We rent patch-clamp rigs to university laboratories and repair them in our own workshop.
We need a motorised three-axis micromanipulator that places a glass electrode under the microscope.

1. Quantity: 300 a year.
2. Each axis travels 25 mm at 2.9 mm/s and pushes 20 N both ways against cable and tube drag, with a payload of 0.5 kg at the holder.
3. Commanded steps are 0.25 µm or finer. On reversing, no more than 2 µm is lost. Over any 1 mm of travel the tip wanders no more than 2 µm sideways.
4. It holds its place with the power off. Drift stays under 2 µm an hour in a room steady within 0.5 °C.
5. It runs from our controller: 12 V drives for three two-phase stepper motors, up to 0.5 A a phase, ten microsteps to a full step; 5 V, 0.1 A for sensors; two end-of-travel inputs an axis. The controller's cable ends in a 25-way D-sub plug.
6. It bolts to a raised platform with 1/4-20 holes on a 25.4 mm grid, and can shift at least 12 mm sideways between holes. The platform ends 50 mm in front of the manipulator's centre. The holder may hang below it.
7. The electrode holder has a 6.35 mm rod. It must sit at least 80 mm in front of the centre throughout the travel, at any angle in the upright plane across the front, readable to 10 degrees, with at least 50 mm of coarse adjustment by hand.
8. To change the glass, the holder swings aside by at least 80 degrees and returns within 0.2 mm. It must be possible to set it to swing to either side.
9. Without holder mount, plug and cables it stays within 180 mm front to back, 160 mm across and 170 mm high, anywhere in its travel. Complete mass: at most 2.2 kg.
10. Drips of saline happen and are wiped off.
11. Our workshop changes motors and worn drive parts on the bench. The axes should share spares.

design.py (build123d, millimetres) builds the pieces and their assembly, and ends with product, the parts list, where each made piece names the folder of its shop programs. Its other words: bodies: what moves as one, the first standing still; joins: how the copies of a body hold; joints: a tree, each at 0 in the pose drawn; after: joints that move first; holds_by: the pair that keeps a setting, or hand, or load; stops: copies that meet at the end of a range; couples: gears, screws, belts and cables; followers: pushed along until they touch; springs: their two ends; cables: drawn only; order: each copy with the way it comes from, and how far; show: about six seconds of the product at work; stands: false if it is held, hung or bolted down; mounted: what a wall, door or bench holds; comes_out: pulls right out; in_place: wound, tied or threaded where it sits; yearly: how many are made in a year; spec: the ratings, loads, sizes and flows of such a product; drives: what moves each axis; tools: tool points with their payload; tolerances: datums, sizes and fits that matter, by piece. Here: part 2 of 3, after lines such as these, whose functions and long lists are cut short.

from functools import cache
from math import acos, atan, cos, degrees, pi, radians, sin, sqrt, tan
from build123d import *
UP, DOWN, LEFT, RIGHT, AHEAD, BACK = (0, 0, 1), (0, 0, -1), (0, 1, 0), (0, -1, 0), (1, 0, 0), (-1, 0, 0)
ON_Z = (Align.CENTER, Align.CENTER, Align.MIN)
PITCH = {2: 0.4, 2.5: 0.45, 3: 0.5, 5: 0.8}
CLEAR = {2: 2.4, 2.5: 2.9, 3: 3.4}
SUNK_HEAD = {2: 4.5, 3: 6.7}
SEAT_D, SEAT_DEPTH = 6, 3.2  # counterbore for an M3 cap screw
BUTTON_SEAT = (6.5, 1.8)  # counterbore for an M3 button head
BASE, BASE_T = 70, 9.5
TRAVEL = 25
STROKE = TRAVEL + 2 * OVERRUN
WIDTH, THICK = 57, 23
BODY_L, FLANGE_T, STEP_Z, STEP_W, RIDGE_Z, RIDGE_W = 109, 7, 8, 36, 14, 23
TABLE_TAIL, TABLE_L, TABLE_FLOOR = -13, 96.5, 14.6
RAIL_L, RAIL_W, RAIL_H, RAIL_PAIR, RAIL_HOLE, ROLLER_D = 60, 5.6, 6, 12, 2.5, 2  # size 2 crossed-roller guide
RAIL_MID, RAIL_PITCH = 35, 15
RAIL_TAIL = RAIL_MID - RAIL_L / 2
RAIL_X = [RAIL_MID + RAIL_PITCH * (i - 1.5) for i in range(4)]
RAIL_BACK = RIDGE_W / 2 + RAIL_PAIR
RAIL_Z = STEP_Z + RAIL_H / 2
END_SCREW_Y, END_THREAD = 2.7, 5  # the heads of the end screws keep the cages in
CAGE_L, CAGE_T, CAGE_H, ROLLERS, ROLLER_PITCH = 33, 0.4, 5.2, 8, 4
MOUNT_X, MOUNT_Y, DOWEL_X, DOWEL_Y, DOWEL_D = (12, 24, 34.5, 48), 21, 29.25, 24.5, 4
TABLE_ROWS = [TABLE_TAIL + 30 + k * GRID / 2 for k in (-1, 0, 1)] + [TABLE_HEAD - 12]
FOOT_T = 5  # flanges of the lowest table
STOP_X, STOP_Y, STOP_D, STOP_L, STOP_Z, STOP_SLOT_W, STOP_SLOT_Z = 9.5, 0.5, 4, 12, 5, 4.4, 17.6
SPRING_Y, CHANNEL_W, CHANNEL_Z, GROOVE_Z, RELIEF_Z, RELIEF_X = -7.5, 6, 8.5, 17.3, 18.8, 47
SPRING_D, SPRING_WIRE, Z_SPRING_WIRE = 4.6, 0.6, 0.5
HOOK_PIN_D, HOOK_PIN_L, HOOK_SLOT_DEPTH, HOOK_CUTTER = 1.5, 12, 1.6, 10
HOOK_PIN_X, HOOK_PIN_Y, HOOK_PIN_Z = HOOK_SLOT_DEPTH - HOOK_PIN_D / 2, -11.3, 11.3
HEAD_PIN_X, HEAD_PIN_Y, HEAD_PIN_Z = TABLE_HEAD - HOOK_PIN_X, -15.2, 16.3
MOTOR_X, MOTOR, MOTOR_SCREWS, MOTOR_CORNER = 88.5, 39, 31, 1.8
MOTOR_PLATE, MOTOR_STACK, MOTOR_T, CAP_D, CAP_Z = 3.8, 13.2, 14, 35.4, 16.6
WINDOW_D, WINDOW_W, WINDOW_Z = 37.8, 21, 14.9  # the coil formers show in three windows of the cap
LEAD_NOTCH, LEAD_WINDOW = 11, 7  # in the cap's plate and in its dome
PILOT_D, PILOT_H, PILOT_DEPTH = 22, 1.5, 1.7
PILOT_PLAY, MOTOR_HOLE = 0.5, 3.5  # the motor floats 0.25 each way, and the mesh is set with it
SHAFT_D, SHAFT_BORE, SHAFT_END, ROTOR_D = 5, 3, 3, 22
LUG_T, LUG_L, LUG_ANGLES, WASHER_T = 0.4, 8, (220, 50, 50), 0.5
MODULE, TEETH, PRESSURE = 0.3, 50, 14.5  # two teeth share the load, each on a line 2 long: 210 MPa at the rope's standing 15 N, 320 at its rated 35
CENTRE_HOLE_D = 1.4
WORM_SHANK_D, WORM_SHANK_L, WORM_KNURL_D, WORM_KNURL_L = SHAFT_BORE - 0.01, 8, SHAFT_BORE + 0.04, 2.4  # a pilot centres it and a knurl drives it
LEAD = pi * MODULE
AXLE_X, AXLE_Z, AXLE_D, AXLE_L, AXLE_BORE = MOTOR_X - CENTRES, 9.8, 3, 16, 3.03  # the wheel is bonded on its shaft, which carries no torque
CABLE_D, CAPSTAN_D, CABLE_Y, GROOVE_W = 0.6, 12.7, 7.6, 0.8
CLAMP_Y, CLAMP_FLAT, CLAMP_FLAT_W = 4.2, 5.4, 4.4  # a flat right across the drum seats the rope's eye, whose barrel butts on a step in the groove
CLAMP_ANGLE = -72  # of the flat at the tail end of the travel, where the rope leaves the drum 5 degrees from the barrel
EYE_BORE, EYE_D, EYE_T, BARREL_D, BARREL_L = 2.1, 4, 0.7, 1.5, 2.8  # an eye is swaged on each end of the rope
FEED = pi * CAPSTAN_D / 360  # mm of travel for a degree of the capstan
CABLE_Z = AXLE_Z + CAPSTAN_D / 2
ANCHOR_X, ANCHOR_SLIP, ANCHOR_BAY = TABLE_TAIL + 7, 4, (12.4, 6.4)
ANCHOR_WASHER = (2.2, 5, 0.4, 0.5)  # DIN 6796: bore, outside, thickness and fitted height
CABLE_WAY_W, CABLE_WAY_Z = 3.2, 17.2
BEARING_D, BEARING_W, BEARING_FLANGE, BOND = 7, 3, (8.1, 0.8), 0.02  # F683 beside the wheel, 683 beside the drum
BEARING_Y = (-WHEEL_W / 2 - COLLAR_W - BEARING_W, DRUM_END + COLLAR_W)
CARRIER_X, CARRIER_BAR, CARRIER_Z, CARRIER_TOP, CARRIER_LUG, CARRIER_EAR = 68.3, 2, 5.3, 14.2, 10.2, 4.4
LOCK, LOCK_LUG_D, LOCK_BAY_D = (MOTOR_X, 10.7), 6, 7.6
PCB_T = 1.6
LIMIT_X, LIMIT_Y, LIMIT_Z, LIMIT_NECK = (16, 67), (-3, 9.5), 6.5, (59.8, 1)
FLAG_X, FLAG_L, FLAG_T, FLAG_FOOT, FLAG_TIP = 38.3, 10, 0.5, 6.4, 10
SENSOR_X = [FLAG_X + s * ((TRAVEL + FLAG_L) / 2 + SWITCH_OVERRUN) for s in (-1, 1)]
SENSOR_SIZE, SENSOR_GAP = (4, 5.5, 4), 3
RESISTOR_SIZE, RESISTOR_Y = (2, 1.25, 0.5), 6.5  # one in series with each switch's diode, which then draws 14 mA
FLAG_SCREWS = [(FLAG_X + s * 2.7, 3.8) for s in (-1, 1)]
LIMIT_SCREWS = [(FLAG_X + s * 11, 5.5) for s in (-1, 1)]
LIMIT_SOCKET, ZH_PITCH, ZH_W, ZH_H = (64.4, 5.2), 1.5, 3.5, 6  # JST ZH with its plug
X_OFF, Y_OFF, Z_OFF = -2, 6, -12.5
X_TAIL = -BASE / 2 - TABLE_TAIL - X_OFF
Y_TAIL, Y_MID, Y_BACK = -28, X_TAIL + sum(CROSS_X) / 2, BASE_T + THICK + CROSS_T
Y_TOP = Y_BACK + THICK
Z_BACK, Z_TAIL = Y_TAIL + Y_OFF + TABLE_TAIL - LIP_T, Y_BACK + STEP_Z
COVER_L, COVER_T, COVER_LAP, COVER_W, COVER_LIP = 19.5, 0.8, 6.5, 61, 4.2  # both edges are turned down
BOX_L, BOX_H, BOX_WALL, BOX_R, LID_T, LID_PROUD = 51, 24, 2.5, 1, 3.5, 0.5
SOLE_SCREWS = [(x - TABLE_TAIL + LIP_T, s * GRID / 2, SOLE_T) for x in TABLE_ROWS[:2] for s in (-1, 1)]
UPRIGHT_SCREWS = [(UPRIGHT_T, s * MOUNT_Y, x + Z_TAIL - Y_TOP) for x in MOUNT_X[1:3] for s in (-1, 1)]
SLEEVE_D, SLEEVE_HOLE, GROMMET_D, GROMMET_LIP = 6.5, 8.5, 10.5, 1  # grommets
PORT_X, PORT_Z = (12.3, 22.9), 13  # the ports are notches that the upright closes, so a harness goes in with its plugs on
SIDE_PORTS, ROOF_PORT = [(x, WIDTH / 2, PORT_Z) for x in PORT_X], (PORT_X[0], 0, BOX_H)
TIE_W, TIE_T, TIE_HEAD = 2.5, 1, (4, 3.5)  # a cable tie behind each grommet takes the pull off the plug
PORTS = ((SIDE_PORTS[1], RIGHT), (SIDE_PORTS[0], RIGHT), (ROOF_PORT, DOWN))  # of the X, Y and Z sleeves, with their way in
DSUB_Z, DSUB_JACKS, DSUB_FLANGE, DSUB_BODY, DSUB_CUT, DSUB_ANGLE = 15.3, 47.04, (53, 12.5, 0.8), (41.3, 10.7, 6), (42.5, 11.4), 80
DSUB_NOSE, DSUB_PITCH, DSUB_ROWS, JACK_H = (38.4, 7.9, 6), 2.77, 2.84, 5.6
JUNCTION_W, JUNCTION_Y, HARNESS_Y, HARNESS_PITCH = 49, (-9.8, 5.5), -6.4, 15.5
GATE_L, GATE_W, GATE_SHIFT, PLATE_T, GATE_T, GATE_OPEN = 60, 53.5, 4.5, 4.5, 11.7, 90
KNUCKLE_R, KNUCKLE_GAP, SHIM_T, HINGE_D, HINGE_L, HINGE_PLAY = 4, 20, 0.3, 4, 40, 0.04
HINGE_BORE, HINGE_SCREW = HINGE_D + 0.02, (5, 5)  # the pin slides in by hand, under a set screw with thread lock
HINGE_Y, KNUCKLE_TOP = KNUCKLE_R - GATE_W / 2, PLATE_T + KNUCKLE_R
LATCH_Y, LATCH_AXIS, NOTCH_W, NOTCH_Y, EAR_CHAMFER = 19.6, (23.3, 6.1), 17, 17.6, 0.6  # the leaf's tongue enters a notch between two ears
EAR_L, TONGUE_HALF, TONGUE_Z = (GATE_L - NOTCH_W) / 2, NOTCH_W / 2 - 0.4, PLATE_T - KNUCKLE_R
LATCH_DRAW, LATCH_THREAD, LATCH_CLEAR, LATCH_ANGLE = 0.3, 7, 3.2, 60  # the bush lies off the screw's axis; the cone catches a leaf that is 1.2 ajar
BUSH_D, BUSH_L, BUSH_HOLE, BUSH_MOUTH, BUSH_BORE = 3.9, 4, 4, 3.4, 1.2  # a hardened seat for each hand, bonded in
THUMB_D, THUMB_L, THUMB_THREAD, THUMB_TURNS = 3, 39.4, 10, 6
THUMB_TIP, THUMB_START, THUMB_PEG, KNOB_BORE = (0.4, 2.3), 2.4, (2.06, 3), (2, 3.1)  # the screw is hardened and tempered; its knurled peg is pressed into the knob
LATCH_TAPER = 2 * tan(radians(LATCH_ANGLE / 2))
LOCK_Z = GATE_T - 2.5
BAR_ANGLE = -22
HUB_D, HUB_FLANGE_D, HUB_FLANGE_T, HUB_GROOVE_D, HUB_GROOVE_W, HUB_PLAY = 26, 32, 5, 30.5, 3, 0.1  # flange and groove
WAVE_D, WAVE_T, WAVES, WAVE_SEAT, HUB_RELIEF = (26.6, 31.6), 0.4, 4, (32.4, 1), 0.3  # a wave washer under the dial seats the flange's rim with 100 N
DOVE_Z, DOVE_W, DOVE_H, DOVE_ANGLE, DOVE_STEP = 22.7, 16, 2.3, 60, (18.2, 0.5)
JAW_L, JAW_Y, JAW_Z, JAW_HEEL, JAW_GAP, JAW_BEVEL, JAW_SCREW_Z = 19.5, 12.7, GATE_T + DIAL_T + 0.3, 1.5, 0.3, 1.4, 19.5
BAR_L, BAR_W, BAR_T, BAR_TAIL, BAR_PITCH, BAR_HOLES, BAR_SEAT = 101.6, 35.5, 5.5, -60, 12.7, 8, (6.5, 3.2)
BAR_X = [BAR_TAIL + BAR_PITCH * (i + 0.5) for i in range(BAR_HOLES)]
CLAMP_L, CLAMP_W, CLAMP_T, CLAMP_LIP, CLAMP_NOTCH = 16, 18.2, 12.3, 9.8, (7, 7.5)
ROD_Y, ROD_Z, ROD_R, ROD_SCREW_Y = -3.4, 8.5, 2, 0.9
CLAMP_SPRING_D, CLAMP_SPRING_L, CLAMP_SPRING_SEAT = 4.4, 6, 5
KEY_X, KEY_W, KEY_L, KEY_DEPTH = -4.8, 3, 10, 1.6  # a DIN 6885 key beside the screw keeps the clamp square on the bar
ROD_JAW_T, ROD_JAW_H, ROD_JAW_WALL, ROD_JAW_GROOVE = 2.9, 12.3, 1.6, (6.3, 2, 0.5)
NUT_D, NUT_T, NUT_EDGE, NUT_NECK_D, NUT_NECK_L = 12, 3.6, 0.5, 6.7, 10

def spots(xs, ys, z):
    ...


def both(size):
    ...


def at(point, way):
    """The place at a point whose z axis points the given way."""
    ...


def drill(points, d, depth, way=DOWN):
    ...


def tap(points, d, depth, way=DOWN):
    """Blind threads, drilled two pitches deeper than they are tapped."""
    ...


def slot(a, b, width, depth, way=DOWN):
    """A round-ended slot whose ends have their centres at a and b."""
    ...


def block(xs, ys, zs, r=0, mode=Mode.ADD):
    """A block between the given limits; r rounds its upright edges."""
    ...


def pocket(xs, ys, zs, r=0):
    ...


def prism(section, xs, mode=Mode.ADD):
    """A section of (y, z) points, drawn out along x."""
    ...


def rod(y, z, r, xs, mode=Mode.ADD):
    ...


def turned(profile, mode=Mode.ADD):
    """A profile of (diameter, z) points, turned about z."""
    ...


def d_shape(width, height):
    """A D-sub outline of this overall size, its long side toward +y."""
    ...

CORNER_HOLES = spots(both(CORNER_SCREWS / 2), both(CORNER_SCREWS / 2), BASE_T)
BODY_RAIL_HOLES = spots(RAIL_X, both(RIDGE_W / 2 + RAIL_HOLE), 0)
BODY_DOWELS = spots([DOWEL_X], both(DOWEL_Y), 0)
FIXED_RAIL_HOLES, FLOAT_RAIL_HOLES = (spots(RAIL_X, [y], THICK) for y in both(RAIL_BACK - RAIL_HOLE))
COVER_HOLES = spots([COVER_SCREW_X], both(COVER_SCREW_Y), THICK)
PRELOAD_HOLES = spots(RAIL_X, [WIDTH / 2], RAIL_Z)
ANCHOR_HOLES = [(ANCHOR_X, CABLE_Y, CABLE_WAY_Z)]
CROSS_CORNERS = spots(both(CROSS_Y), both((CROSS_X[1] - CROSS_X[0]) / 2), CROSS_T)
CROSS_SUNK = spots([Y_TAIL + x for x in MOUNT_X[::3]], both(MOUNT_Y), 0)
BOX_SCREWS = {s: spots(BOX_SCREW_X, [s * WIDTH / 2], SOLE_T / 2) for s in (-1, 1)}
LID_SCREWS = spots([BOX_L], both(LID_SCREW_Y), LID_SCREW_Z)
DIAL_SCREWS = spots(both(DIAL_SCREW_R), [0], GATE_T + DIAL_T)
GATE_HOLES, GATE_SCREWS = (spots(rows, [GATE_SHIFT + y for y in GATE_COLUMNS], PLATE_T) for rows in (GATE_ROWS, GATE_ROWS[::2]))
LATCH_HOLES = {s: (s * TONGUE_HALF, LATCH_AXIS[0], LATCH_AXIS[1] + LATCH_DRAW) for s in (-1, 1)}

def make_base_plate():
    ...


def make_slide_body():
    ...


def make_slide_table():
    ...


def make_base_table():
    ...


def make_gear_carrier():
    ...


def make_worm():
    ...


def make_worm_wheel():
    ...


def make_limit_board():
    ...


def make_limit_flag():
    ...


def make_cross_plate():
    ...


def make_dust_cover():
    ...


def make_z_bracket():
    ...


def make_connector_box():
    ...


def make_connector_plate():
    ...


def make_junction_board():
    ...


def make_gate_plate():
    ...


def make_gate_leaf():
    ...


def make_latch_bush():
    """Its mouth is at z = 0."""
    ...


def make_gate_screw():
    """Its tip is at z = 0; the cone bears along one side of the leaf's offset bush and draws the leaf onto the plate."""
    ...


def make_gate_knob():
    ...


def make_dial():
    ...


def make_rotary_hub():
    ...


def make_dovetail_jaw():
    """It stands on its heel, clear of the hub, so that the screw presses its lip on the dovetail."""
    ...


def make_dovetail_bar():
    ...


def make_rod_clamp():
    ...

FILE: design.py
def make_rod_jaw():
    ends, (y, r, depth) = both(CLAMP_L / 2), ROD_JAW_GROOVE
    with BuildPart() as jaw:
        block(ends, both(CLAMP_W / 2), (0, ROD_JAW_T))
        block(ends, (-CLAMP_W / 2, ROD_JAW_WALL - CLAMP_W / 2), (ROD_JAW_T, ROD_JAW_H))
        rod(y, ROD_JAW_T + r - depth, r, ends, Mode.SUBTRACT)
        drill([(0, ROD_SCREW_Y, ROD_JAW_T)], CLEAR[3], ROD_JAW_T)
    return jaw.part


def make_rod_nut():
    with BuildPart() as nut:
        with Locations((0, 0, NUT_NECK_L)):
            Cylinder(NUT_D / 2, NUT_T, align=ON_Z)
        chamfer(nut.edges().filter_by(GeomType.CIRCLE), NUT_EDGE)
        Cylinder(NUT_NECK_D / 2, NUT_NECK_L, align=ON_Z)
        tap([(0, 0, 0)], 3, NUT_NECK_L, UP)
    return nut.part


# ---------------------------------------------------------------- bought pieces

def shank(d, length, top=0):
    return [(0, -length), (0.76 * d, -length), (d, 0.12 * d - length), (d, top)]


def hex_socket(across, top, depth):
    with BuildSketch(Plane.XY.offset(top)) as key:
        RegularPolygon(across / 2, 6, major_radius=False)
    extrude(key.sketch, -depth, mode=Mode.SUBTRACT)


def cross_recess(head, top, depth):
    for turn in (0, 90):
        with BuildSketch(Plane.XZ.rotated((0, 0, turn))) as wing:
            Polygon((-0.28 * head, top), (-0.1 * head, top - depth), (0.1 * head, top - depth), (0.28 * head, top), align=None)
        extrude(wing.sketch, 0.06 * head, both=True, mode=Mode.SUBTRACT)


def make_cap_screw(d, length):
    head, key = {2.5: (4.5, 2), 3: (5.5, 2.5)}[d]
    with BuildPart() as screw:
        turned(shank(d, length) + [(head, 0), (head, 0.9 * d), (0.91 * head, d), (0, d)])
        hex_socket(key, d, 0.53 * d)
    return screw.part


def make_pan_screw(d, length):
    head, high = {2: (4, 1.6), 2.5: (5, 2.1), 3: (5.6, 2.4)}[d]
    with BuildPart() as screw:
        turned(shank(d, length) + [(head, 0), (head, high), (0, high)])
        fillet(screw.edges().filter_by(GeomType.CIRCLE).sort_by(Axis.Z)[-1], 0.55 * high)
        cross_recess(head, high, 0.6 * high)
    return screw.part


def make_sunk_screw(d, length, cross=False):
    head = SUNK_HEAD[d]
    with BuildPart() as screw:
        turned(shank(d, length, (d - head) / 2) + [(head, 0), (0, 0)])
        if cross:
            cross_recess(head, 0, d / 2)
        else:
            hex_socket(0.65 * d, 0, 0.42 * d)
    return screw.part


def make_button_screw(length):
    with BuildPart() as screw:
        turned(shank(3, length) + [(5.7, 0), (5.7, 0.25), (5.2, 0.66), (4, 1.25), (2.6, 1.65), (0, 1.65)])
        hex_socket(2, 1.65, 1.1)
    return screw.part


def make_set_screw(d, length):
    with BuildPart() as screw:
        turned(shank(d, length) + [(0, 0)])
        hex_socket(d / 2, 0, 0.75 * d)
    return screw.part


def make_dowel(d, length):
    with BuildPart() as pin:
        Cylinder(d / 2, length, align=ON_Z)
        chamfer(pin.edges().filter_by(GeomType.CIRCLE), d / 10)
    return pin.part


def make_ring(bore, outside, width):
    with BuildPart() as ring:
        turned([(bore, 0), (outside, 0), (outside, width), (bore, width)])
    return ring.part


def make_flanged_ring(bore):
    flange, under = BEARING_FLANGE[0], BEARING_W - BEARING_FLANGE[1]
    with BuildPart() as ring:
        turned([(bore, 0), (BEARING_D - 0.2, 0), (BEARING_D, 0.1), (BEARING_D, under), (flange, under), (flange, BEARING_W), (bore, BEARING_W)])
    return ring.part


def make_wave_washer():
    """As fitted, standing on z = 0."""
    rise, steps = (WAVE_SEAT[1] - WAVE_T) / 2, 8
    with BuildPart() as washer:
        sections = []
        for i in range(steps + 1):
            with BuildSketch(Plane.XZ.rotated((0, 0, 360 / WAVES * i / steps)), mode=Mode.PRIVATE) as strip:
                with Locations((sum(WAVE_D) / 4, WAVE_T / 2 + rise * (1 - cos(2 * pi * i / steps)))):
                    Rectangle((WAVE_D[1] - WAVE_D[0]) / 2, WAVE_T)
            sections.append(strip.sketch)
        wave = loft(sections, mode=Mode.PRIVATE)
        with PolarLocations(0, WAVES):
            add(wave)
    return washer.part


def make_key():
    with BuildPart() as key:
        with BuildSketch():
            SlotOverall(KEY_L, KEY_W, rotation=90)
        extrude(amount=KEY_W)
        chamfer(key.edges().filter_by(Plane.XY), 0.2)
    return key.part


# Where the barrel of each rope eye starts, in the eye's frame: ahead of its washer under the table, beside its screw on the drum
TABLE_BARREL = at((ANCHOR_WASHER[1] / 2 + 0.4, 0, CABLE_WAY_Z - CABLE_Z), AHEAD)
DRUM_BARREL = at((-BARREL_L / 2, CLAMP_Y - CABLE_Y, BARREL_D / 2 + 0.05), AHEAD)


def make_drum_eye():
    with BuildPart() as eye:
        Cylinder(EYE_D / 2, EYE_T, align=ON_Z)
        block(both(BARREL_L / 2), (CLAMP_Y - CABLE_Y, 0), (0, EYE_T))
        with Locations(DRUM_BARREL):
            Cylinder(BARREL_D / 2, BARREL_L, align=ON_Z)
        drill([(0, 0, EYE_T)], EYE_BORE, EYE_T)
    return eye.part


def make_table_eye():
    """Its screw stands at the barrel's end of the slot."""
    with BuildPart() as eye:
        with BuildSketch():
            with Locations((-ANCHOR_SLIP / 2, 0)):
                SlotCenterToCenter(ANCHOR_SLIP, EYE_D)
        extrude(amount=EYE_T)
        block((0, TABLE_BARREL.position.X + BARREL_L / 2), both(0.4 * BARREL_D), (0, EYE_T))
        with Locations(TABLE_BARREL):
            Cylinder(BARREL_D / 2, BARREL_L, align=ON_Z)
        slot((-ANCHOR_SLIP, 0, EYE_T), (0, 0, EYE_T), EYE_BORE, EYE_T)
    return eye.part


def make_conical_washer():
    """As fitted, with its rim on z = 0."""
    bore, outside, thick, high = ANCHOR_WASHER
    with BuildPart() as washer:
        turned([(bore, high - thick), (outside - 1.4, 0), (outside, 0), (outside, thick), (bore + 0.6, high), (bore, high)])
    return washer.part


def make_rail():
    apex, middle = RAIL_PAIR / 2 - ROLLER_D * sin(radians(45)), RAIL_H / 2
    mouth = RAIL_W - apex
    with BuildPart() as rail:
        prism([(0, 0), (RAIL_W, 0), (RAIL_W, middle - mouth), (apex, middle), (RAIL_W, middle + mouth), (RAIL_W, RAIL_H), (0, RAIL_H)], (0, RAIL_L))
        drill([(x - RAIL_TAIL, RAIL_HOLE, RAIL_H) for x in RAIL_X], 3, RAIL_H)
        drill([(0, END_SCREW_Y, middle)], 2.5, END_THREAD, AHEAD)
        drill([(RAIL_L, END_SCREW_Y, middle)], 2.5, END_THREAD, BACK)
    return rail.part


def make_roller_cage():
    with BuildPart() as cage:
        Box(CAGE_L, CAGE_T, CAGE_H)
        with Locations(*[Location(((k - (ROLLERS - 1) / 2) * ROLLER_PITCH, 0, 0), (45 if k % 2 else -45, 0, 0)) for k in range(ROLLERS)]):
            Cylinder(ROLLER_D / 2 - 0.01, 0.9 * ROLLER_D)
    return cage.part


def motor_frame(zs):
    with BuildSketch(Plane.XY.offset(min(zs))) as frame:
        Rectangle(MOTOR, MOTOR)
        chamfer(frame.vertices(), MOTOR_CORNER)
    extrude(frame.sketch, max(zs) - min(zs))
    drill(spots(both(MOTOR_SCREWS / 2), both(MOTOR_SCREWS / 2), max(zs)), MOTOR_HOLE, max(zs) - min(zs))


def cap_windows(gap, mode):
    """Three crescents between the cap's corners; the leads leave on the fourth side."""
    with BuildSketch(Plane.XY.offset(-MOTOR_STACK)) as crescents:
        with PolarLocations(MOTOR / 2, 3, 180, 270):
            Rectangle(MOTOR / 2, WINDOW_W - 2 * gap)
        Circle(WINDOW_D / 2 - gap, mode=Mode.INTERSECT)
        Circle(CAP_D / 2 - 1.2, mode=Mode.SUBTRACT)
    extrude(crescents.sketch, WINDOW_Z - MOTOR_STACK - gap, dir=DOWN, mode=mode)


def make_motor_front():
    with BuildPart() as front:
        motor_frame((-MOTOR_PLATE, 0))
        turned([(0, 0), (PILOT_D, 0), (PILOT_D, PILOT_H), (16, PILOT_H), (16, 1.1), (13.4, 1.1), (13.4, 0.8), (0, 0.8)])
        drill([(0, 0, PILOT_H)], 8.06, PILOT_H + MOTOR_PLATE)
    return front.part


def make_motor_stator():
    """Eight wound poles round the air gap"""
    with BuildPart() as stator:
        motor_frame((-MOTOR_STACK, -MOTOR_PLATE))
        with BuildSketch(Plane.XY.offset(-MOTOR_STACK)):
            Circle(17.2)
            with PolarLocations(14.5, 8, 22.5):
                Rectangle(8, 3.6, mode=Mode.SUBTRACT)
            Circle(ROTOR_D / 2 + 0.15)
        extrude(amount=MOTOR_STACK - MOTOR_PLATE, mode=Mode.SUBTRACT)
    return stator.part


def make_motor_coils():
    with BuildPart() as coils:
        with BuildSketch(Plane.XY.offset(0.4 - MOTOR_STACK)):
            Circle(17.2)
            Circle(ROTOR_D / 2 + 1.2, mode=Mode.SUBTRACT)
            with PolarLocations(14.5, 8, 22.5):
                Rectangle(8, 3.6, mode=Mode.SUBTRACT)
        extrude(amount=MOTOR_STACK - MOTOR_PLATE - 0.8)
        turned([(ROTOR_D + 2.4, -MOTOR_STACK), (33.6, -MOTOR_STACK), (33.6, -MOTOR_STACK - 1.5), (ROTOR_D + 2.4, -MOTOR_STACK - 1.5)])
        with PolarLocations(15, 8):
            with Locations((0, 0, -MOTOR_STACK)):
                Box(2.6, 4, 0.4, align=ON_Z)
        cap_windows(0.2, Mode.ADD)
    return coils.part


def make_motor_cap():
    """The pressed rear cap with the outer ring and shield of the rear bearing."""
    with BuildPart() as cap:
        motor_frame((-MOTOR_T, -MOTOR_STACK))
        turned([(0, -MOTOR_T), (CAP_D + 0.6, -MOTOR_T), (CAP_D, 0.6 - CAP_Z), (CAP_D - 1.2, -CAP_Z), (17.4, -CAP_Z), (17, -CAP_Z - 0.4), (16.2, -CAP_Z - 0.4), (16.2, 0.3 - CAP_Z),
                (15.6, 0.3 - CAP_Z), (15.6, -CAP_Z - 0.2), (13.4, -CAP_Z - 0.2), (13.4, 0.2 - CAP_Z), (0, 0.2 - CAP_Z)])
        turned([(17.6, -MOTOR_STACK), (CAP_D - 1.4, -MOTOR_STACK), (CAP_D - 1.4, 0.8 - CAP_Z), (17.6, 0.8 - CAP_Z)], Mode.SUBTRACT)
        drill([(0, 0, -MOTOR_STACK)], 8.06, 5)
        cap_windows(0, Mode.SUBTRACT)
        pocket(both(LEAD_WINDOW / 2), (CAP_D / 2 - 2, MOTOR), (1 - CAP_Z, -MOTOR_STACK))
        pocket(both(LEAD_NOTCH / 2), (CAP_D / 2 - 0.5, MOTOR), (-MOTOR_T, -MOTOR_STACK))
    return cap.part


def make_motor_rotor():
    rear = -CAP_Z - 0.2
    with BuildPart() as rotor:
        turned([(0, rear), (SHAFT_D - 0.6, rear), (SHAFT_D, rear + 0.5), (SHAFT_D + 0.6, rear), (8, rear), (8, 0.9 - MOTOR_STACK), (ROTOR_D, 0.9 - MOTOR_STACK), (ROTOR_D, -MOTOR_PLATE - 0.6),
                (8, -MOTOR_PLATE - 0.6), (8, 1.1), (SHAFT_D, 1.1), (SHAFT_D, SHAFT_END), (0, SHAFT_END)])
        drill([(0, 0, SHAFT_END)], SHAFT_BORE, WORM_SHANK_L + 1)
        pocket(both(0.4), both(SHAFT_D / 2), (rear, rear + 0.8))
        turned([(0, rear), (CENTRE_HOLE_D, rear), (CENTRE_HOLE_D, rear + 0.8), (0, rear + 1.6)], Mode.SUBTRACT)
    return rotor.part


def make_ground_lug():
    with BuildPart() as lug:
        with BuildSketch():
            Circle(3.9)
            Polygon((0.8, 3.8), (0.8, -3.8), (LUG_L + 0.4, -2.15), (LUG_L + 0.4, 2.15), align=None)
            with Locations((LUG_L, 0)):
                Circle(2.2)
                Circle(0.9, mode=Mode.SUBTRACT)
            Circle(1.6, mode=Mode.SUBTRACT)
        extrude(amount=LUG_T)
    return lug.part


def make_coil(d, wire, length, coils):
    with BuildPart() as spring:
        with BuildLine() as path:
            Helix((length - wire) / coils, length - wire, (d - wire) / 2, center=(0, 0, wire / 2))
        with BuildSketch(Plane(origin=path.line @ 0, z_dir=path.line % 0)):
            Circle(wire / 2)
        sweep(is_frenet=True)
    return spring.part


def make_return_spring(off, wire):
    eye = (SPRING_D - wire) / 2
    inside = eye - wire / 2
    tail, head = (Vector(p) for p in spring_ends(off))
    tail, head = tail + (inside - HOOK_PIN_D / 2, 0, 0), head - (inside - HOOK_PIN_D / 2, 0, 0)
    start, end = eye + 0.1, (head - tail).length - eye - 0.1
    with BuildPart() as spring:
        drum = at(tail, head - tail)
        with Locations(drum * Pos(0, 0, start)):
            Cylinder(SPRING_D / 2, end - start, align=ON_Z)
        with Locations(drum * Pos(0, 0, start + wire)):
            Cylinder(inside, end - start - 2 * wire, align=ON_Z, mode=Mode.SUBTRACT)
        with Locations(at(tail, LEFT), at(head, LEFT)):
            Torus(eye, wire / 2 - 0.01)
    return spring.part


def make_limit_switch():
    with BuildPart() as switch:
        Box(*SENSOR_SIZE, align=ON_Z)
        pocket(both(SENSOR_SIZE[0]), both(SENSOR_GAP / 2), (1.2, SENSOR_SIZE[2]))
    return switch.part


def make_diode_resistor():
    with BuildPart() as resistor:
        Box(*RESISTOR_SIZE, align=ON_Z)
    return resistor.part


def make_zh_connector(ways):
    """A JST ZH header with its keyed plug; the row runs along x."""
    half = ZH_PITCH * (ways + 1) / 2
    with BuildPart() as connector:
        block(both(half), both(ZH_W / 2), (0, 4.5))
        block(both(half - 0.3), both(1.3), (4.5, ZH_H))
        block(both(0.6), (1.3, ZH_W / 2), (4.5, ZH_H))
    return connector.part


def make_grommet():
    inner, outer = -BOX_WALL - GROMMET_LIP, GROMMET_LIP
    with BuildPart() as grommet:
        turned([(SLEEVE_D, inner), (GROMMET_D - 1, inner), (GROMMET_D, -BOX_WALL), (SLEEVE_HOLE, -BOX_WALL), (SLEEVE_HOLE, 0), (GROMMET_D, 0), (GROMMET_D - 1, outer), (SLEEVE_D, outer)])
    return grommet.part


def make_cable_tie():
    """In the frame of its grommet."""
    inner = -BOX_WALL - GROMMET_LIP
    with BuildPart() as tie:
        turned([(d, inner - z) for d, z in ((SLEEVE_D, 0), (SLEEVE_D + 2 * TIE_T, 0), (SLEEVE_D + 2 * TIE_T, TIE_W), (SLEEVE_D, TIE_W))])
        block((SLEEVE_D / 2, SLEEVE_D / 2 + TIE_HEAD[1]), both(TIE_HEAD[0] / 2), (inner - TIE_HEAD[0], inner))
    return tie.part


def make_dsub_socket():
    with BuildPart() as socket:
        block(both(DSUB_FLANGE[0] / 2), both(DSUB_FLANGE[1] / 2), (0, DSUB_FLANGE[2]), 1)
        extrude(d_shape(*DSUB_BODY[:2]), DSUB_BODY[2], dir=DOWN)
        top = DSUB_FLANGE[2] + DSUB_NOSE[2]
        extrude(d_shape(*DSUB_NOSE[:2]), top)
        drill([((k - 12) * DSUB_PITCH / 2, DSUB_ROWS / 2 * (-1) ** k, top) for k in range(25)], 1.1, 4)
        drill(spots(both(DSUB_JACKS / 2), [0], DSUB_FLANGE[2]), 3.1, DSUB_FLANGE[2])
    return socket.part


def make_jack_screw():
    with BuildPart() as jack:
        with BuildSketch():
            RegularPolygon(2.4, 6, major_radius=False)
        extrude(amount=JACK_H)
        turned(shank(3, 4.2) + [(0, 0)])
        drill([(0, 0, JACK_H)], 3, 4.5)
    return jack.part


PLUG_Z, PLUG_W, PLUG_T, PLUG_SHOULDER, PLUG_L, PLUG_END = DSUB_FLANGE[2] + JACK_H + 0.8, 55, 15, 25, 37, 52
PLUG_LABEL, PLUG_GRIP, PLUG_RECESS, PLUG_BLEND = (24, 10, 10.5), [(10.5, 21.5), (12.2, 24), (7, 33.5)], 0.5, 1.6
DIMPLES, DIMPLE_PITCH, DIMPLE = 8, 4, 2.2
STUD, STUD_PITCH, STUD_H = 0.9, 1.4, 0.3  # the cross-hatch in the grips


def make_cable_plug():
    shoulder, back, grip = PLUG_Z + PLUG_SHOULDER, PLUG_Z + PLUG_L, PLUG_GRIP + [(-x, z) for x, z in PLUG_GRIP[::-1]]
    with BuildPart() as plug:
        with BuildSketch(Plane.XZ):
            Polygon((-18, PLUG_Z), (18, PLUG_Z), (18, shoulder - 3), (11, back), (-11, back), (-18, shoulder - 3), align=None)
        extrude(amount=PLUG_T / 2 + 0.8, both=True)
        chamfer([e for e in plug.edges().filter_by(Plane.XZ) if e.center().Z > PLUG_Z + 1], PLUG_BLEND)
        block(both(PLUG_W / 2), both(PLUG_T / 2 - 1), (PLUG_Z, shoulder), 2)
        for side in (-1, 1):
            face = Plane(origin=(0, side * (PLUG_T / 2 + 0.8), PLUG_Z), x_dir=(-side, 0, 0), z_dir=(0, side, 0))
            with BuildSketch(face):
                with Locations((0, PLUG_LABEL[2])):
                    RectangleRounded(*PLUG_LABEL[:2], 2)
                Polygon(*grip, align=None)
            extrude(amount=-PLUG_RECESS, taper=45, mode=Mode.SUBTRACT)
            with BuildSketch(face.offset(-PLUG_RECESS)):
                Polygon(*grip, align=None)
                offset(amount=-2 * PLUG_RECESS)
                with BuildSketch(mode=Mode.INTERSECT):
                    with Locations(Location((0, PLUG_GRIP[1][1]), 45)), GridLocations(STUD_PITCH, STUD_PITCH, 17, 17):
                        Rectangle(STUD, STUD)
            extrude(amount=STUD_H)
        rib = (PLUG_END - PLUG_L) / 4
        turned([(0, back)] + [(d, back + rib * (k + t)) for k in range(4) for d, t in ((11, 0), (11, 0.3), (15 - 0.7 * k, 0.3), (14.6 - 0.7 * k, 1))] + [(0, PLUG_Z + PLUG_END)])
        drill(spots(both(DSUB_JACKS / 2), [0], shoulder), 3.2, PLUG_SHOULDER)
    return plug.part


def make_plug_shell():
    """The plug's metal shell, with the dimples that ground it on the socket."""
    mouth, (width, height, deep) = DSUB_FLANGE[2] + 0.4, DSUB_NOSE
    with BuildPart() as shell:
        extrude(d_shape(width + 1.1, height + 1.1), PLUG_Z)
        extrude(d_shape(width + 0.1, height + 0.1), DSUB_FLANGE[2] + deep, mode=Mode.SUBTRACT)
        pocket(both(width), both(height), (0, mouth))
        with Locations(*spots([DIMPLE_PITCH * (k - (DIMPLES - 1) / 2) for k in range(DIMPLES)], both((height + 1.1) / 2), PLUG_Z - 2.5)):
            Box(DIMPLE, 0.4, DIMPLE, mode=Mode.SUBTRACT)
    return shell.part


def make_plug_screw():
    with BuildPart() as screw:
        turned(shank(3, PLUG_SHOULDER + 4.3) + [(7.4, 0), (6, 20), (0, 20)])
        with Locations(*[Rot(0, 0, 22.5 * k) * Pos(3.75, 0, 0) * Rot(0, -2, 0) for k in range(16)]):
            Cylinder(0.35, 17, align=ON_Z, mode=Mode.SUBTRACT)
        pocket(both(0.5), both(4), (17.5, 20))
    return screw.part


# ---------------------------------------------------------------- places

AXIS_Z = Z_TAIL + Z_OFF + TABLE_ROWS[1]  # the rotary axis above the base
BASE_AT = Pos(0, 0, -BAR_TAIL * cos(radians(BAR_ANGLE)) - BAR_W / 2 * sin(radians(BAR_ANGLE)) - AXIS_Z)
X_AT = BASE_AT * Plane(origin=(0, X_TAIL, BASE_T + THICK), x_dir=(0, 1, 0), z_dir=DOWN).location
Y_AT = BASE_AT * Pos(Y_TAIL, Y_MID, Y_BACK)
Z_AT = BASE_AT * Plane(origin=(Z_BACK, Y_MID, Z_TAIL), x_dir=UP, z_dir=BACK).location
BODIES_AT, OFFSETS = (X_AT, Y_AT, Z_AT), (X_OFF, Y_OFF, Z_OFF)
TABLES_AT = [place * Pos(off, 0, 0) for place, off in zip(BODIES_AT, OFFSETS)]
MOTORS_AT = [place * Pos(MOTOR_X, 0, 0) * Rot(0, 0, turn) for place, turn in zip(BODIES_AT, (90, 0, 90))]

AXLES_AT = [place * Plane(origin=(AXLE_X, 0, AXLE_Z), x_dir=AHEAD, z_dir=LEFT).location for place in BODIES_AT]
WHEEL_TURNS = [360 / TEETH * round((CLAMP_ANGLE + (off + TRAVEL / 2) / FEED) * TEETH / 360) for off in OFFSETS]
WHEELS_AT = [place * Rot(0, 0, turn) for place, turn in zip(AXLES_AT, WHEEL_TURNS)]
DRUM_EYES_AT = [place * Plane(origin=(CLAMP_FLAT, 0, CLAMP_Y), x_dir=RIGHT, z_dir=AHEAD).location for place in WHEELS_AT]
TABLE_EYES_AT = [place * Plane(origin=ANCHOR_HOLES[0], x_dir=AHEAD, z_dir=DOWN).location for place in TABLES_AT]
CROSS_AT = BASE_AT * Pos(0, Y_MID, BASE_T + THICK)
BOX_AT = BASE_AT * Pos(Z_BACK, Y_MID, Y_TOP)
PORTS_AT = [BOX_AT * Plane(origin=port, x_dir=LEFT if inward == DOWN else UP, z_dir=-Vector(inward)).location for port, inward in PORTS]
DSUB_AT = BOX_AT * Plane(origin=(BOX_L, 0, DSUB_Z), x_dir=LEFT, z_dir=AHEAD).location
JUNCTION_AT = DSUB_AT * Pos(0, 0, -DSUB_BODY[2] - PCB_T)
GATE_AT = TABLES_AT[2] * Pos(TABLE_ROWS[1], -GATE_SHIFT, THICK)
HINGE_AT = GATE_AT * at((GATE_L / 2, HINGE_Y, PLATE_T), AHEAD)
THUMB_DEPTH = (BUSH_MOUTH - 2 * LATCH_DRAW - THUMB_TIP[0]) / LATCH_TAPER  # how far the cone enters the bush
THUMB_AT = GATE_AT * at((THUMB_DEPTH - TONGUE_HALF, *LATCH_AXIS), BACK)
HUB_AT = GATE_AT * Rot(0, 0, BAR_ANGLE)
BAR_AT = HUB_AT * Pos(0, 0, DOVE_Z)
CLAMP_AT = BAR_AT * Pos(BAR_X[-1], -ROD_SCREW_Y, BAR_T)


def rails_at(back):
    """A slide's two rails with their backs at y = back and its mirror; the first faces +y from there, the second -y."""
    return [Pos(RAIL_TAIL, back, STEP_Z), Pos(RAIL_TAIL + RAIL_L, -back, STEP_Z) * Rot(0, 0, 180)]


BODY_RAILS_AT = [place * rail for place in BODIES_AT for rail in rails_at(RIDGE_W / 2)]
TABLE_RAILS_AT = [place * rail for place in TABLES_AT for rail in rails_at(-RAIL_BACK)[::-1]]
RAIL_ENDS = [at((0, END_SCREW_Y, RAIL_H / 2), BACK), at((RAIL_L, END_SCREW_Y, RAIL_H / 2), AHEAD)]
MOTOR_CORNERS = [(a * MOTOR_SCREWS / 2, b * MOTOR_SCREWS / 2, -MOTOR_T - under) for a, b, under in ((-1, 1, LUG_T), (1, -1, WASHER_T), (1, 1, 0), (-1, -1, 0))]


def point(place, p):
    return [round(v, 3) for v in (place * Pos(*p)).position]


def way(place, v):
    return [round(c, 4) for c in (place * Pos(*v)).position - place.position]


def spring_ends(off):
    return (HOOK_PIN_X, SPRING_Y, HOOK_PIN_Z), (HEAD_PIN_X + off, SPRING_Y, HEAD_PIN_Z)


if __name__ == "__main__":
    body, table, carrier, worm, wheel = make_slide_body(), make_slide_table(), make_gear_carrier(), make_worm(), make_worm_wheel()
    limit_board, flag, switch, rail, cage = make_limit_board(), make_limit_flag(), make_limit_switch(), make_rail(), make_roller_cage()
    resistor = make_diode_resistor()
    front, stator, coils, cap, rotor, lug = make_motor_front(), make_motor_stator(), make_motor_coils(), make_motor_cap(), make_motor_rotor(), make_ground_lug()
    inner_ring, outer_ring, flanged_ring = make_ring(AXLE_D, 4.3, BEARING_W), make_ring(4.36, BEARING_D, BEARING_W), make_flanged_ring(4.36)
    flanged_inner_ring, drum_eye, table_eye, bush = make_ring(AXLE_D, 4.3, BEARING_W), make_drum_eye(), make_table_eye(), make_latch_bush()
    m3_washer, anchor_washer, shim = make_ring(3.2, 7, WASHER_T), make_conical_washer(), make_ring(HINGE_D + 0.1, 7, SHIM_T)
    axle, stop_pin, hook_pin, dowel = make_dowel(AXLE_D, AXLE_L), make_dowel(STOP_D, STOP_L), make_dowel(HOOK_PIN_D, HOOK_PIN_L), make_dowel(DOWEL_D, 8)
    cap_8, cap_10, cap_14, button_8, preload_screw = make_cap_screw(3, 8), make_cap_screw(3, 10), make_cap_screw(3, 14), make_button_screw(8), make_set_screw(2.5, 5)
    pan_2x4, pan_2x6, pan_3x8, pan_3x20 = (make_pan_screw(*size) for size in ((2, 4), (2, 6), (3, 8), (3, 20)))
    end_screw, cover_screw, lid_screw = (make_pan_screw(2.5, length) for length in (4, 5, 8))
    sunk_2x6, sunk_2x8, sunk_3x10, sunk_3x12 = (make_sunk_screw(*size) for size in ((2, 6), (2, 8, True), (3, 10), (3, 12)))
    grommet, tie = make_grommet(), make_cable_tie()
    zh_4, zh_8, jack, plug_screw = make_zh_connector(4), make_zh_connector(8), make_jack_screw(), make_plug_screw()

    assembly = Compound(children=[
        BASE_AT * make_base_plate(),  # Base plate-1
        TABLES_AT[0] * make_base_table(),  # Base table-1
        *[BASE_AT * Pos(x, y, z + FOOT_T) * cap_14 for x, y, z in CORNER_HOLES],  # Base screw
        *[place * table for place in TABLES_AT[1:]],  # Slide table
        *[place * body for place in BODIES_AT],  # Slide body
        *[place * rail for place in BODY_RAILS_AT],  # Body rail
        *[place * rail for place in TABLE_RAILS_AT],  # Table rail
        *[place * Pos(RAIL_MID, s * (RIDGE_W + RAIL_PAIR) / 2, RAIL_Z) * cage for place in BODIES_AT for s in (1, -1)],  # Roller cage
        *[place * end * end_screw for place in BODY_RAILS_AT for end in RAIL_ENDS],  # Body rail end screw
        *[place * end * end_screw for place in TABLE_RAILS_AT for end in RAIL_ENDS],  # Table rail end screw
        *[place * at((x, y, SEAT_DEPTH), DOWN) * cap_10 for place in BODIES_AT for x, y, _ in BODY_RAIL_HOLES],  # Body rail screw
        *[place * Pos(x, y, THICK - SEAT_DEPTH) * cap_10 for place in TABLES_AT for x, y, _ in FIXED_RAIL_HOLES + FLOAT_RAIL_HOLES],  # Table rail screw
        *[place * at(p, LEFT) * preload_screw for place in TABLES_AT for p in PRELOAD_HOLES],  # Preload screw
        *[place * Pos(STOP_X, STOP_Y, STOP_Z) * stop_pin for place in BODIES_AT],  # Stop pin
        *[place * front for place in MOTORS_AT],  # Motor front
        *[place * stator for place in MOTORS_AT],  # Motor stator
        *[place * coils for place in MOTORS_AT],  # Motor coils
        *[place * cap for place in MOTORS_AT],  # Motor cap
        *[place * rotor for place in MOTORS_AT],  # Motor rotor
        *[place * at(p, DOWN) * pan_3x20 for place in MOTORS_AT for p in MOTOR_CORNERS],  # Motor screw
        *[place * Pos(*MOTOR_CORNERS[0]) * Rot(0, 0, turn) * lug for place, turn in zip(MOTORS_AT, LUG_ANGLES)],  # Ground lug
        *[place * Pos(*MOTOR_CORNERS[1]) * m3_washer for place in MOTORS_AT],  # Motor washer
        *[place * Pos(MOTOR_X, 0, 0) * worm for place in BODIES_AT],  # Worm
        *[place * wheel for place in WHEELS_AT],  # Worm wheel
        *[place * Pos(0, 0, BEARING_Y[0]) * axle for place in AXLES_AT],  # Capstan shaft
        *[place * Pos(0, 0, BEARING_Y[0]) * flanged_inner_ring for place in AXLES_AT],  # Flanged bearing inner ring
        *[place * Pos(0, 0, BEARING_Y[0]) * flanged_ring for place in AXLES_AT],  # Flanged bearing outer ring
        *[place * Pos(0, 0, BEARING_Y[1]) * inner_ring for place in AXLES_AT],  # Capstan bearing inner ring
        *[place * Pos(0, 0, BEARING_Y[1]) * outer_ring for place in AXLES_AT],  # Capstan bearing outer ring
        *[place * drum_eye for place in DRUM_EYES_AT],  # Drum rope eye
        *[place * Pos(0, 0, EYE_T) * pan_2x4 for place in DRUM_EYES_AT],  # Capstan cable screw
        *[place * carrier for place in BODIES_AT],  # Gear carrier
        *[place * Pos(*LOCK, CARRIER_LUG) * pan_3x8 for place in BODIES_AT],  # Carrier screw
        *[place * table_eye for place in TABLE_EYES_AT],  # Table rope eye
        *[place * Pos(0, 0, EYE_T) * anchor_washer for place in TABLE_EYES_AT],  # Anchor washer
        *[place * Pos(0, 0, EYE_T + ANCHOR_WASHER[3]) * pan_2x4 for place in TABLE_EYES_AT],  # Cable anchor screw
        *[place * at((HOOK_PIN_X, HOOK_PIN_Y, HOOK_PIN_Z), LEFT) * hook_pin for place in BODIES_AT],  # Body spring pin
        *[place * at((HEAD_PIN_X, HEAD_PIN_Y, HEAD_PIN_Z), LEFT) * hook_pin for place in TABLES_AT],  # Table spring pin
        X_AT * make_return_spring(X_OFF, SPRING_WIRE),  # X return spring-1
        Y_AT * make_return_spring(Y_OFF, SPRING_WIRE),  # Y return spring-1
        Z_AT * make_return_spring(Z_OFF, Z_SPRING_WIRE),  # Z return spring-1
        *[place * Pos(0, 0, LIMIT_Z) * limit_board for place in BODIES_AT],  # Limit board
        *[place * Pos(x, 0, LIMIT_Z + PCB_T) * switch for place in BODIES_AT for x in SENSOR_X],  # Limit switch
        *[place * Pos(x, RESISTOR_Y, LIMIT_Z + PCB_T) * resistor for place in BODIES_AT for x in SENSOR_X],  # Diode resistor
        *[place * Pos(*LIMIT_SOCKET, LIMIT_Z) * Rot(180, 0, 90) * zh_4 for place in BODIES_AT],  # Limit connector
        *[place * Pos(*p, LIMIT_Z + PCB_T) * pan_2x6 for place in BODIES_AT for p in LIMIT_SCREWS],  # Board screw
        *[place * flag for place in TABLES_AT],  # Limit flag
        *[place * at((*p, TABLE_FLOOR - FLAG_T), DOWN) * pan_2x4 for place in TABLES_AT for p in FLAG_SCREWS],  # Flag screw
        *[place * Pos(x, y, -2.8) * dowel for place in BODIES_AT for x, y, _ in BODY_DOWELS],  # Joining dowel
        CROSS_AT * make_cross_plate(),  # Cross plate-1
        *[CROSS_AT * Pos(*p) * cap_8 for p in CROSS_CORNERS],  # Cross plate screw
        *[CROSS_AT * at(p, DOWN) * Pos(0, 0, -BUTTON_SEAT[1]) * button_8 for p in CROSS_SUNK],  # Y body screw
        TABLES_AT[1] * make_dust_cover(),  # Dust cover-1
        *[TABLES_AT[1] * Pos(x, y, z + COVER_T) * cover_screw for x, y, z in COVER_HOLES],  # Cover screw
        BOX_AT * make_z_bracket(),  # Z bracket-1
        *[BOX_AT * Pos(*p) * Pos(0, 0, -0.05) * sunk_3x12 for p in SOLE_SCREWS],  # Bracket screw
        *[BOX_AT * at(p, AHEAD) * Pos(0, 0, -SEAT_DEPTH) * cap_10 for p in UPRIGHT_SCREWS],  # Z body screw
        BOX_AT * make_connector_box(),  # Connector box-1
        *[place * grommet for place in PORTS_AT],  # Grommet
        *[place * tie for place in PORTS_AT],  # Cable tie
        *[BOX_AT * at(p, (0, s, 0)) * Pos(0, 0, -0.05) * sunk_2x6 for s in (-1, 1) for p in BOX_SCREWS[s]],  # Box screw
        BOX_AT * make_connector_plate(),  # Connector plate-1
        *[BOX_AT * at(p, AHEAD) * lid_screw for p in LID_SCREWS],  # Connector plate screw
        DSUB_AT * make_dsub_socket(),  # D-sub socket-1
        *[DSUB_AT * Pos(x, 0, DSUB_FLANGE[2]) * jack for x in both(DSUB_JACKS / 2)],  # Jack screw
        JUNCTION_AT * make_junction_board(),  # Junction board-1
        *[JUNCTION_AT * Pos(k * HARNESS_PITCH, HARNESS_Y, 0) * Rot(180, 0, 0) * zh_8 for k in (1, 0, -1)],  # Harness connector
        DSUB_AT * make_cable_plug(),  # Cable plug-1
        DSUB_AT * make_plug_shell(),  # Plug shell-1
        *[DSUB_AT * Pos(x, 0, PLUG_Z + PLUG_SHOULDER) * plug_screw for x in both(DSUB_JACKS / 2)],  # Plug screw
        GATE_AT * make_gate_plate(),  # Gate plate-1
        *[GATE_AT * Pos(*p) * Pos(0, 0, -0.05) * sunk_3x10 for p in GATE_SCREWS],  # Gate plate screw
        HINGE_AT * Pos(0, 0, -HINGE_SCREW[1] - HINGE_L) * make_dowel(HINGE_D, HINGE_L),  # Hinge pin-1
        HINGE_AT * make_set_screw(*HINGE_SCREW),  # Hinge screw-1
        *[GATE_AT * at((s * KNUCKLE_GAP / 2, HINGE_Y, PLATE_T), (-s, 0, 0)) * shim for s in (-1, 1)],  # Hinge shim
        GATE_AT * make_gate_leaf(),  # Gate leaf-1
        *[GATE_AT * at(hole, (-side, 0, 0)) * bush for side, hole in LATCH_HOLES.items()],  # Latch bush
        THUMB_AT * make_gate_screw(),  # Gate screw-1
        THUMB_AT * Pos(0, 0, THUMB_L) * make_gate_knob(),  # Gate knob-1
        GATE_AT * make_dial(),  # Dial-1
        GATE_AT * Pos(0, 0, GATE_T) * make_wave_washer(),  # Wave washer-1
        *[GATE_AT * Pos(*p) * Pos(0, 0, -0.05) * sunk_2x8 for p in DIAL_SCREWS],  # Dial screw
        GATE_AT * at((0, -HUB_GROOVE_D / 2 - 16, LOCK_Z), RIGHT) * make_cap_screw(2.5, 16),  # Rotary lock screw-1
        HUB_AT * make_rotary_hub(),  # Rotary hub-1
        HUB_AT * make_dovetail_jaw(),  # Dovetail jaw-1
        HUB_AT * at((0, -JAW_Y, JAW_SCREW_Z), RIGHT) * button_8,  # Dovetail screw-1
        BAR_AT * make_dovetail_bar(),  # Dovetail bar-1
        CLAMP_AT * Pos(KEY_X, ROD_SCREW_Y, -KEY_DEPTH) * make_key(),  # Clamp key-1
        CLAMP_AT * make_rod_clamp(),  # Rod clamp-1
        BAR_AT * at((BAR_X[-1], 0, 0), DOWN) * make_button_screw(30),  # Rod clamp screw-1
        CLAMP_AT * Pos(0, ROD_SCREW_Y, CLAMP_T - CLAMP_SPRING_L) * make_coil(CLAMP_SPRING_D, 0.5, CLAMP_SPRING_L, 6),  # Rod clamp spring-1
        CLAMP_AT * Pos(0, 0, CLAMP_T) * make_rod_jaw(),  # Rod jaw-1
        CLAMP_AT * Pos(0, ROD_SCREW_Y, CLAMP_T + ROD_JAW_T) * make_rod_nut(),  # Rod nut-1
    ])


# ---------------------------------------------------------------- product

def made(name, material="aluminium 6061-T6", finish="#14141b anodised aluminium", **more):
    return {name: {"folder": name.lower().replace(" ", "_"), "material": material, "finish": finish, **more}}


def bought(names, what, finish="stainless steel", **more):
    return {name: {"bought": what, "finish": finish, **more} for name in names.split(", ")}


def thread(d, start, end, male=False):
    return {"male": male, "d": d, "pitch": PITCH[d], "from": list(start), "to": list(end)}


def copies(name, count, first=0):
    return [f"{name}-{first + i + 1}" for i in range(count)]


def of(k, name, count=1):
    """The copies of a piece that belong to slide k."""
    return copies(name, count, k * count)


AXES = "XYZ"
TABLES = ("Base table-1", "Slide table-1", "Slide table-2")
BODY_LINK, TABLE_LINK = ("X stage", "X stage", "Y stage"), ("base", "Y stage", "Z stage")
SENSE = (-1, 1, 1)  # on X the table stands still and the body moves
MOTOR_PARTS = ("Motor front", "Motor stator", "Motor coils", "Motor cap")
GUIDE = f"stainless crossed roller guide set, size 2, {RAIL_L} long, {ROLLERS} rollers"
STEPPER = "stepper motor NEMA 16, 39 x 39 x 17, 0.9 deg, 0.05 N m, 0.5 A, hollow shaft, four through holes 3.5"
RAIL_THREADS = [*[thread(3, (x - RAIL_TAIL, RAIL_HOLE, 0), (x - RAIL_TAIL, RAIL_HOLE, RAIL_H)) for x in RAIL_X],
                *[thread(2.5, (a, END_SCREW_Y, RAIL_H / 2), (b, END_SCREW_Y, RAIL_H / 2)) for a, b in ((0, END_THREAD), (RAIL_L, RAIL_L - END_THREAD))]]
ON_BODY = {"Slide body": 1, "Body rail": 2, "Roller cage": 2, "Body rail end screw": 4, "Body rail screw": 8, "Stop pin": 1, **dict.fromkeys(MOTOR_PARTS, 1), "Motor screw": 4, "Ground lug": 1, "Motor washer": 1,
           "Flanged bearing outer ring": 1, "Capstan bearing outer ring": 1, "Gear carrier": 1, "Carrier screw": 1, "Body spring pin": 1,
           "Limit board": 1, "Limit switch": 2, "Diode resistor": 2, "Limit connector": 1, "Board screw": 2, "Joining dowel": 2}
ON_TABLE = {"Table rail": 2, "Table rail end screw": 4, "Table rail screw": 8, "Preload screw": 4, "Table rope eye": 1, "Anchor washer": 1, "Cable anchor screw": 1, "Table spring pin": 1, "Limit flag": 1, "Flag screw": 2}
ON_CAPSTAN = {"Worm wheel": 1, "Capstan shaft": 1, "Flanged bearing inner ring": 1, "Capstan bearing inner ring": 1, "Drum rope eye": 1, "Capstan cable screw": 1}
BEARINGS = ("Flanged bearing", "Capstan bearing")
# Where each sleeve and each sensor lead runs, from the base plate's middle: (point, heading)
SLEEVE_WAYS = ([((-7, 47, 52), (-1, 0, 0.2)), ((-26.5, 61, 56), (-0.1, 1, 0.35)), ((-21, 74, 70), (0.8, 0.1, 0.7)), ((-14, 62, 73.5), (0.1, -1, -0.1))],
               [((59.5, 38.5, 22), (-0.1, 1, 0.2)), ((50.5, 57, 31), (-0.5, 0.8, 0.55)), ((30, 78.5, 50), (-0.85, 0.4, 0.5)), ((2, 77, 60), (-1, -0.5, 0.2))],
               [((Z_BACK + ROOF_PORT[0], Y_MID, 100), DOWN)])
SENSOR_WAYS = ([((5, 45.3, 40), (-0.1, 0.1, 1))], [((37, 19.5, 25), (0.1, 0, -1)), ((45.5, 22.5, 17), (0.8, 0.55, 0)), ((54, 31, 17), (0.55, 0.85, 0.1))], [])
# The service loop of each harness, in the box's frame: with it the connector plate comes 40 off its seat
LOOP_WAYS = ([((29.5, -13, 18), RIGHT), ((20, -22.5, 18), BACK), ((10.5, -13, 16), LEFT), ((22, 4, 13), (1, 1, 0))],
             [((29.5, -13, 13), RIGHT), ((20, -22.5, 12), BACK), ((10.5, -13, 10), LEFT), ((20, -3.5, 8.5), AHEAD)],
             [((PORT_X[0], 9.5, 8), LEFT), ((21.5, 19, 8), AHEAD), ((31, 9.5, 8), RIGHT), ((27.5, -6, 8.5), RIGHT)])


def riding(k, pieces):
    return [copy for name, count in pieces.items() for copy in of(k, name, count)]


def slide_joins(k):
    one = lambda name: of(k, name)[0]
    return [
        [one("Stop pin"), one("Slide body"), "press"],
        *[[pin, one("Slide body"), "press"] for pin in of(k, "Joining dowel", 2)],
        [one("Worm"), one("Motor rotor"), "press"], [one("Capstan shaft"), one("Worm wheel"), "glue"],
        *[[one(f"{bearing} inner ring"), one("Capstan shaft"), "press"] for bearing in BEARINGS],
        *[[one(f"{bearing} outer ring"), one("Gear carrier"), "glue"] for bearing in BEARINGS],
        *[[part, one("Limit board"), "solder"] for part in of(k, "Limit switch", 2) + of(k, "Diode resistor", 2) + of(k, "Limit connector")],
    ]


def slide_joints(k):
    axis, place, half = AXES[k], BODIES_AT[k], STROKE / 2
    links = (TABLE_LINK[k], BODY_LINK[k])[::-SENSE[k]]
    reach = sorted(SENSE[k] * (end - OFFSETS[k]) for end in both(half))
    middle = point(place, (RAIL_MID, 0, RAIL_Z))
    return [
        {"name": axis, "type": "slide", "on": links[0], "moves": links[1], "at": middle, "axis": way(place, AHEAD), "range": reach},
        {"name": f"{axis} capstan", "type": "hinge", "on": BODY_LINK[k], "moves": f"{axis} capstan", "at": point(place, (AXLE_X, 0, AXLE_Z)), "axis": way(place, LEFT)},
        {"name": f"{axis} rotor", "type": "hinge", "on": BODY_LINK[k], "moves": f"{axis} rotor", "at": point(place, (MOTOR_X, 0, 0)), "axis": way(place, UP)},
    ]


def slide_couples(k):
    axis = AXES[k]
    return [
        {"follows": f"{axis} capstan", "drive": axis, "ratio": SENSE[k] / FEED, "cable": True},
        {"follows": f"{axis} rotor", "drive": f"{axis} capstan", "ratio": TEETH, "between": of(k, "Worm") + of(k, "Worm wheel")},
    ]


def put(names, place=Location(), side=UP, travel=30):
    return {"put": names if isinstance(names, list) else [names], "from": way(place, side), "travel": travel}


def group(name, *steps):
    return {"group": name, "steps": list(steps)}


def slide_steps(k):
    """One slide, built on the bench.

    The mesh is set before the screws of carrier and motor are tightened: the worm is pushed home in the throat at the wheel's tightest place, and backed off 0.04 by a dial gauge.
    The table is lowered with its fixed rail only. The floating rail and the cages slide in from the tail, the set screws preload them, and only then is that rail screwed down."""
    axis, place = AXES[k], BODIES_AT[k]
    step = lambda name, count=1, side=UP, travel=30: put(of(k, name, count), place, side, travel)
    flanged, plain = ([of(k, f"{bearing} {ring} ring")[0] for ring in ("inner", "outer")] for bearing in BEARINGS)
    inner, outer = of(k, "Body rail end screw", 4), of(k, "Table rail end screw", 4)
    (floating, fixed), rail_screws = of(k, "Table rail", 2), of(k, "Table rail screw", 8)
    return [
        *[group(f"{axis} rail {i + 1}", {"put": [rail]}, put(inner[1 + i], place, AHEAD)) for i, rail in enumerate(of(k, "Body rail", 2))],
        group(f"{axis} floating rail", {"put": [floating]}, put(outer[0], place, AHEAD)),
        group(f"{axis} limit board", {"put": of(k, "Limit board")}, step("Limit switch", 2), step("Diode resistor", 2), step("Limit connector", 1, DOWN)),
        group(f"{axis} motor", {"put": [of(k, name)[0] for name in (*MOTOR_PARTS, "Motor rotor")]}, step("Worm")),
        group(f"{axis} wheel", {"put": of(k, "Worm wheel")}, put(of(k, "Drum rope eye"), DRUM_EYES_AT[k]), put(of(k, "Capstan cable screw"), DRUM_EYES_AT[k])),
        group(f"{axis} carrier", {"put": of(k, "Gear carrier")}, {"put": flanged, "path": [way(place, (0, 4, 0)), way(place, (0, 0, 20))]},
              put(f"@{axis} wheel", place), step("Capstan shaft", 1, LEFT), put(plain, place, LEFT)),
        group(f"{axis} table", {"put": [TABLES[k]]}, step("Limit flag", 1, DOWN), step("Flag screw", 2, DOWN), step("Table rope eye", 1, DOWN), step("Anchor washer", 1, DOWN),
              step("Cable anchor screw", 1, DOWN), put(fixed, place, DOWN), put(rail_screws[:4], place), put(outer[3], place, AHEAD)),
        group(f"{axis} slide", {"put": of(k, "Slide body")}, step("Stop pin"), step("Joining dowel", 2, DOWN),
              put(f"@{axis} limit board", place), step("Board screw", 2),
              put(f"@{axis} carrier", place), step("Carrier screw"),
              {"put": [f"@{axis} motor"], "path": [way(place, (0, 0, -8 * LEAD)), way(place, (0, 0, -20))], "lead": LEAD, "at": point(place, (MOTOR_X, 0, 0))},
              step("Ground lug", 1, DOWN), step("Motor washer", 1, DOWN), step("Motor screw", 4, DOWN),
              put([f"@{axis} rail 1", f"@{axis} rail 2"], place), step("Body rail screw", 8, DOWN),
              put(f"{axis} return spring-1", place), step("Body spring pin", 1, BACK), put(f"@{axis} table", place), put(f"@{axis} floating rail", place, BACK, 110),
              step("Roller cage", 2, BACK, 85), put(inner[::3] + outer[1:3], place, BACK, 40), step("Preload screw", 4, LEFT), put(rail_screws[4:], place), step("Table spring pin", 1, AHEAD)),
    ]


def run(d, finish, *through):
    """A cable through (link, place, point, direction) stations."""
    return {"d": d, "finish": finish, "through": [[link, point(place, p), way(place, v)] for link, place, p, v in through]}


def drive_cable(k):
    """A 7 x 19 stainless rope from its eye on the drum, round the groove and along the table to its other eye."""
    mouth, wrap = (0, 0, BARREL_L), WHEEL_TURNS[k] + 90 - degrees(atan(BARREL_L / CAPSTAN_D))
    steps, stations = round(wrap / 30), [(f"{AXES[k]} capstan", DRUM_EYES_AT[k] * DRUM_BARREL, mouth, UP)]
    for i in range(steps):
        a = radians(wrap * (1 - (i + 1) / steps) - 90)
        link = f"{AXES[k]} capstan" if i < steps / 2 else BODY_LINK[k]
        stations.append((link, AXLES_AT[k], (CAPSTAN_D / 2 * cos(a), CAPSTAN_D / 2 * sin(a), CABLE_Y), (sin(a), -cos(a), 0)))
    straight = (BODY_LINK[k], BODIES_AT[k], (AXLE_X - CAPSTAN_D, CABLE_Y, CABLE_Z), BACK)
    return run(CABLE_D, "stainless steel", *stations, straight, (TABLE_LINK[k], TABLE_EYES_AT[k] * TABLE_BARREL, mouth, DOWN))


def harness(k):
    """A slide's sleeve, and in it the four motor leads and the four-core sensor lead, each to its pins on the junction board."""
    link, (port, inward) = BODY_LINK[k], PORTS[k]
    sleeve = [(link, BASE_AT * at(p, v)) for p, v in SLEEVE_WAYS[k]] + [("Y stage", BOX_AT * at(Vector(port) + Vector(inward) * deep, inward)) for deep in (0, 7)]
    loop = [("Y stage", BOX_AT * Plane(origin=p, x_dir=DOWN, z_dir=v).location) for p, v in LOOP_WAYS[k]]
    within = lambda x, y, stations=sleeve + loop: [(body, place, (x, y, 0), UP) for body, place in stations]
    pin = lambda i: ("Y stage", JUNCTION_AT, ((1 - k) * HARNESS_PITCH + (i - 3.5) * ZH_PITCH, HARNESS_Y, -ZH_H), UP)
    cores = sorted(((x, y) for x in both(1.5) for y in both(1.5)), key=lambda p: point(MOTORS_AT[k].inverse() * sleeve[0][1], (*p, 0)))
    return [
        run(SLEEVE_D, "black rubber", *within(0, 0, sleeve)),
        *[run(1, f"{colour} plastic", (link, MOTORS_AT[k], (1.4 * (i - 1.5), CAP_D / 2 - 1, -MOTOR_STACK - 1), LEFT), *within(*core), pin(i))
          for i, (colour, core) in enumerate(zip(("blue", "green", "red", "black"), cores))],
        run(3, "black rubber", (link, BODIES_AT[k], (*LIMIT_SOCKET, LIMIT_Z - ZH_H), DOWN), *[(link, BASE_AT, p, v) for p, v in SENSOR_WAYS[k]], *within(0, 0), pin(5.5)),
    ]
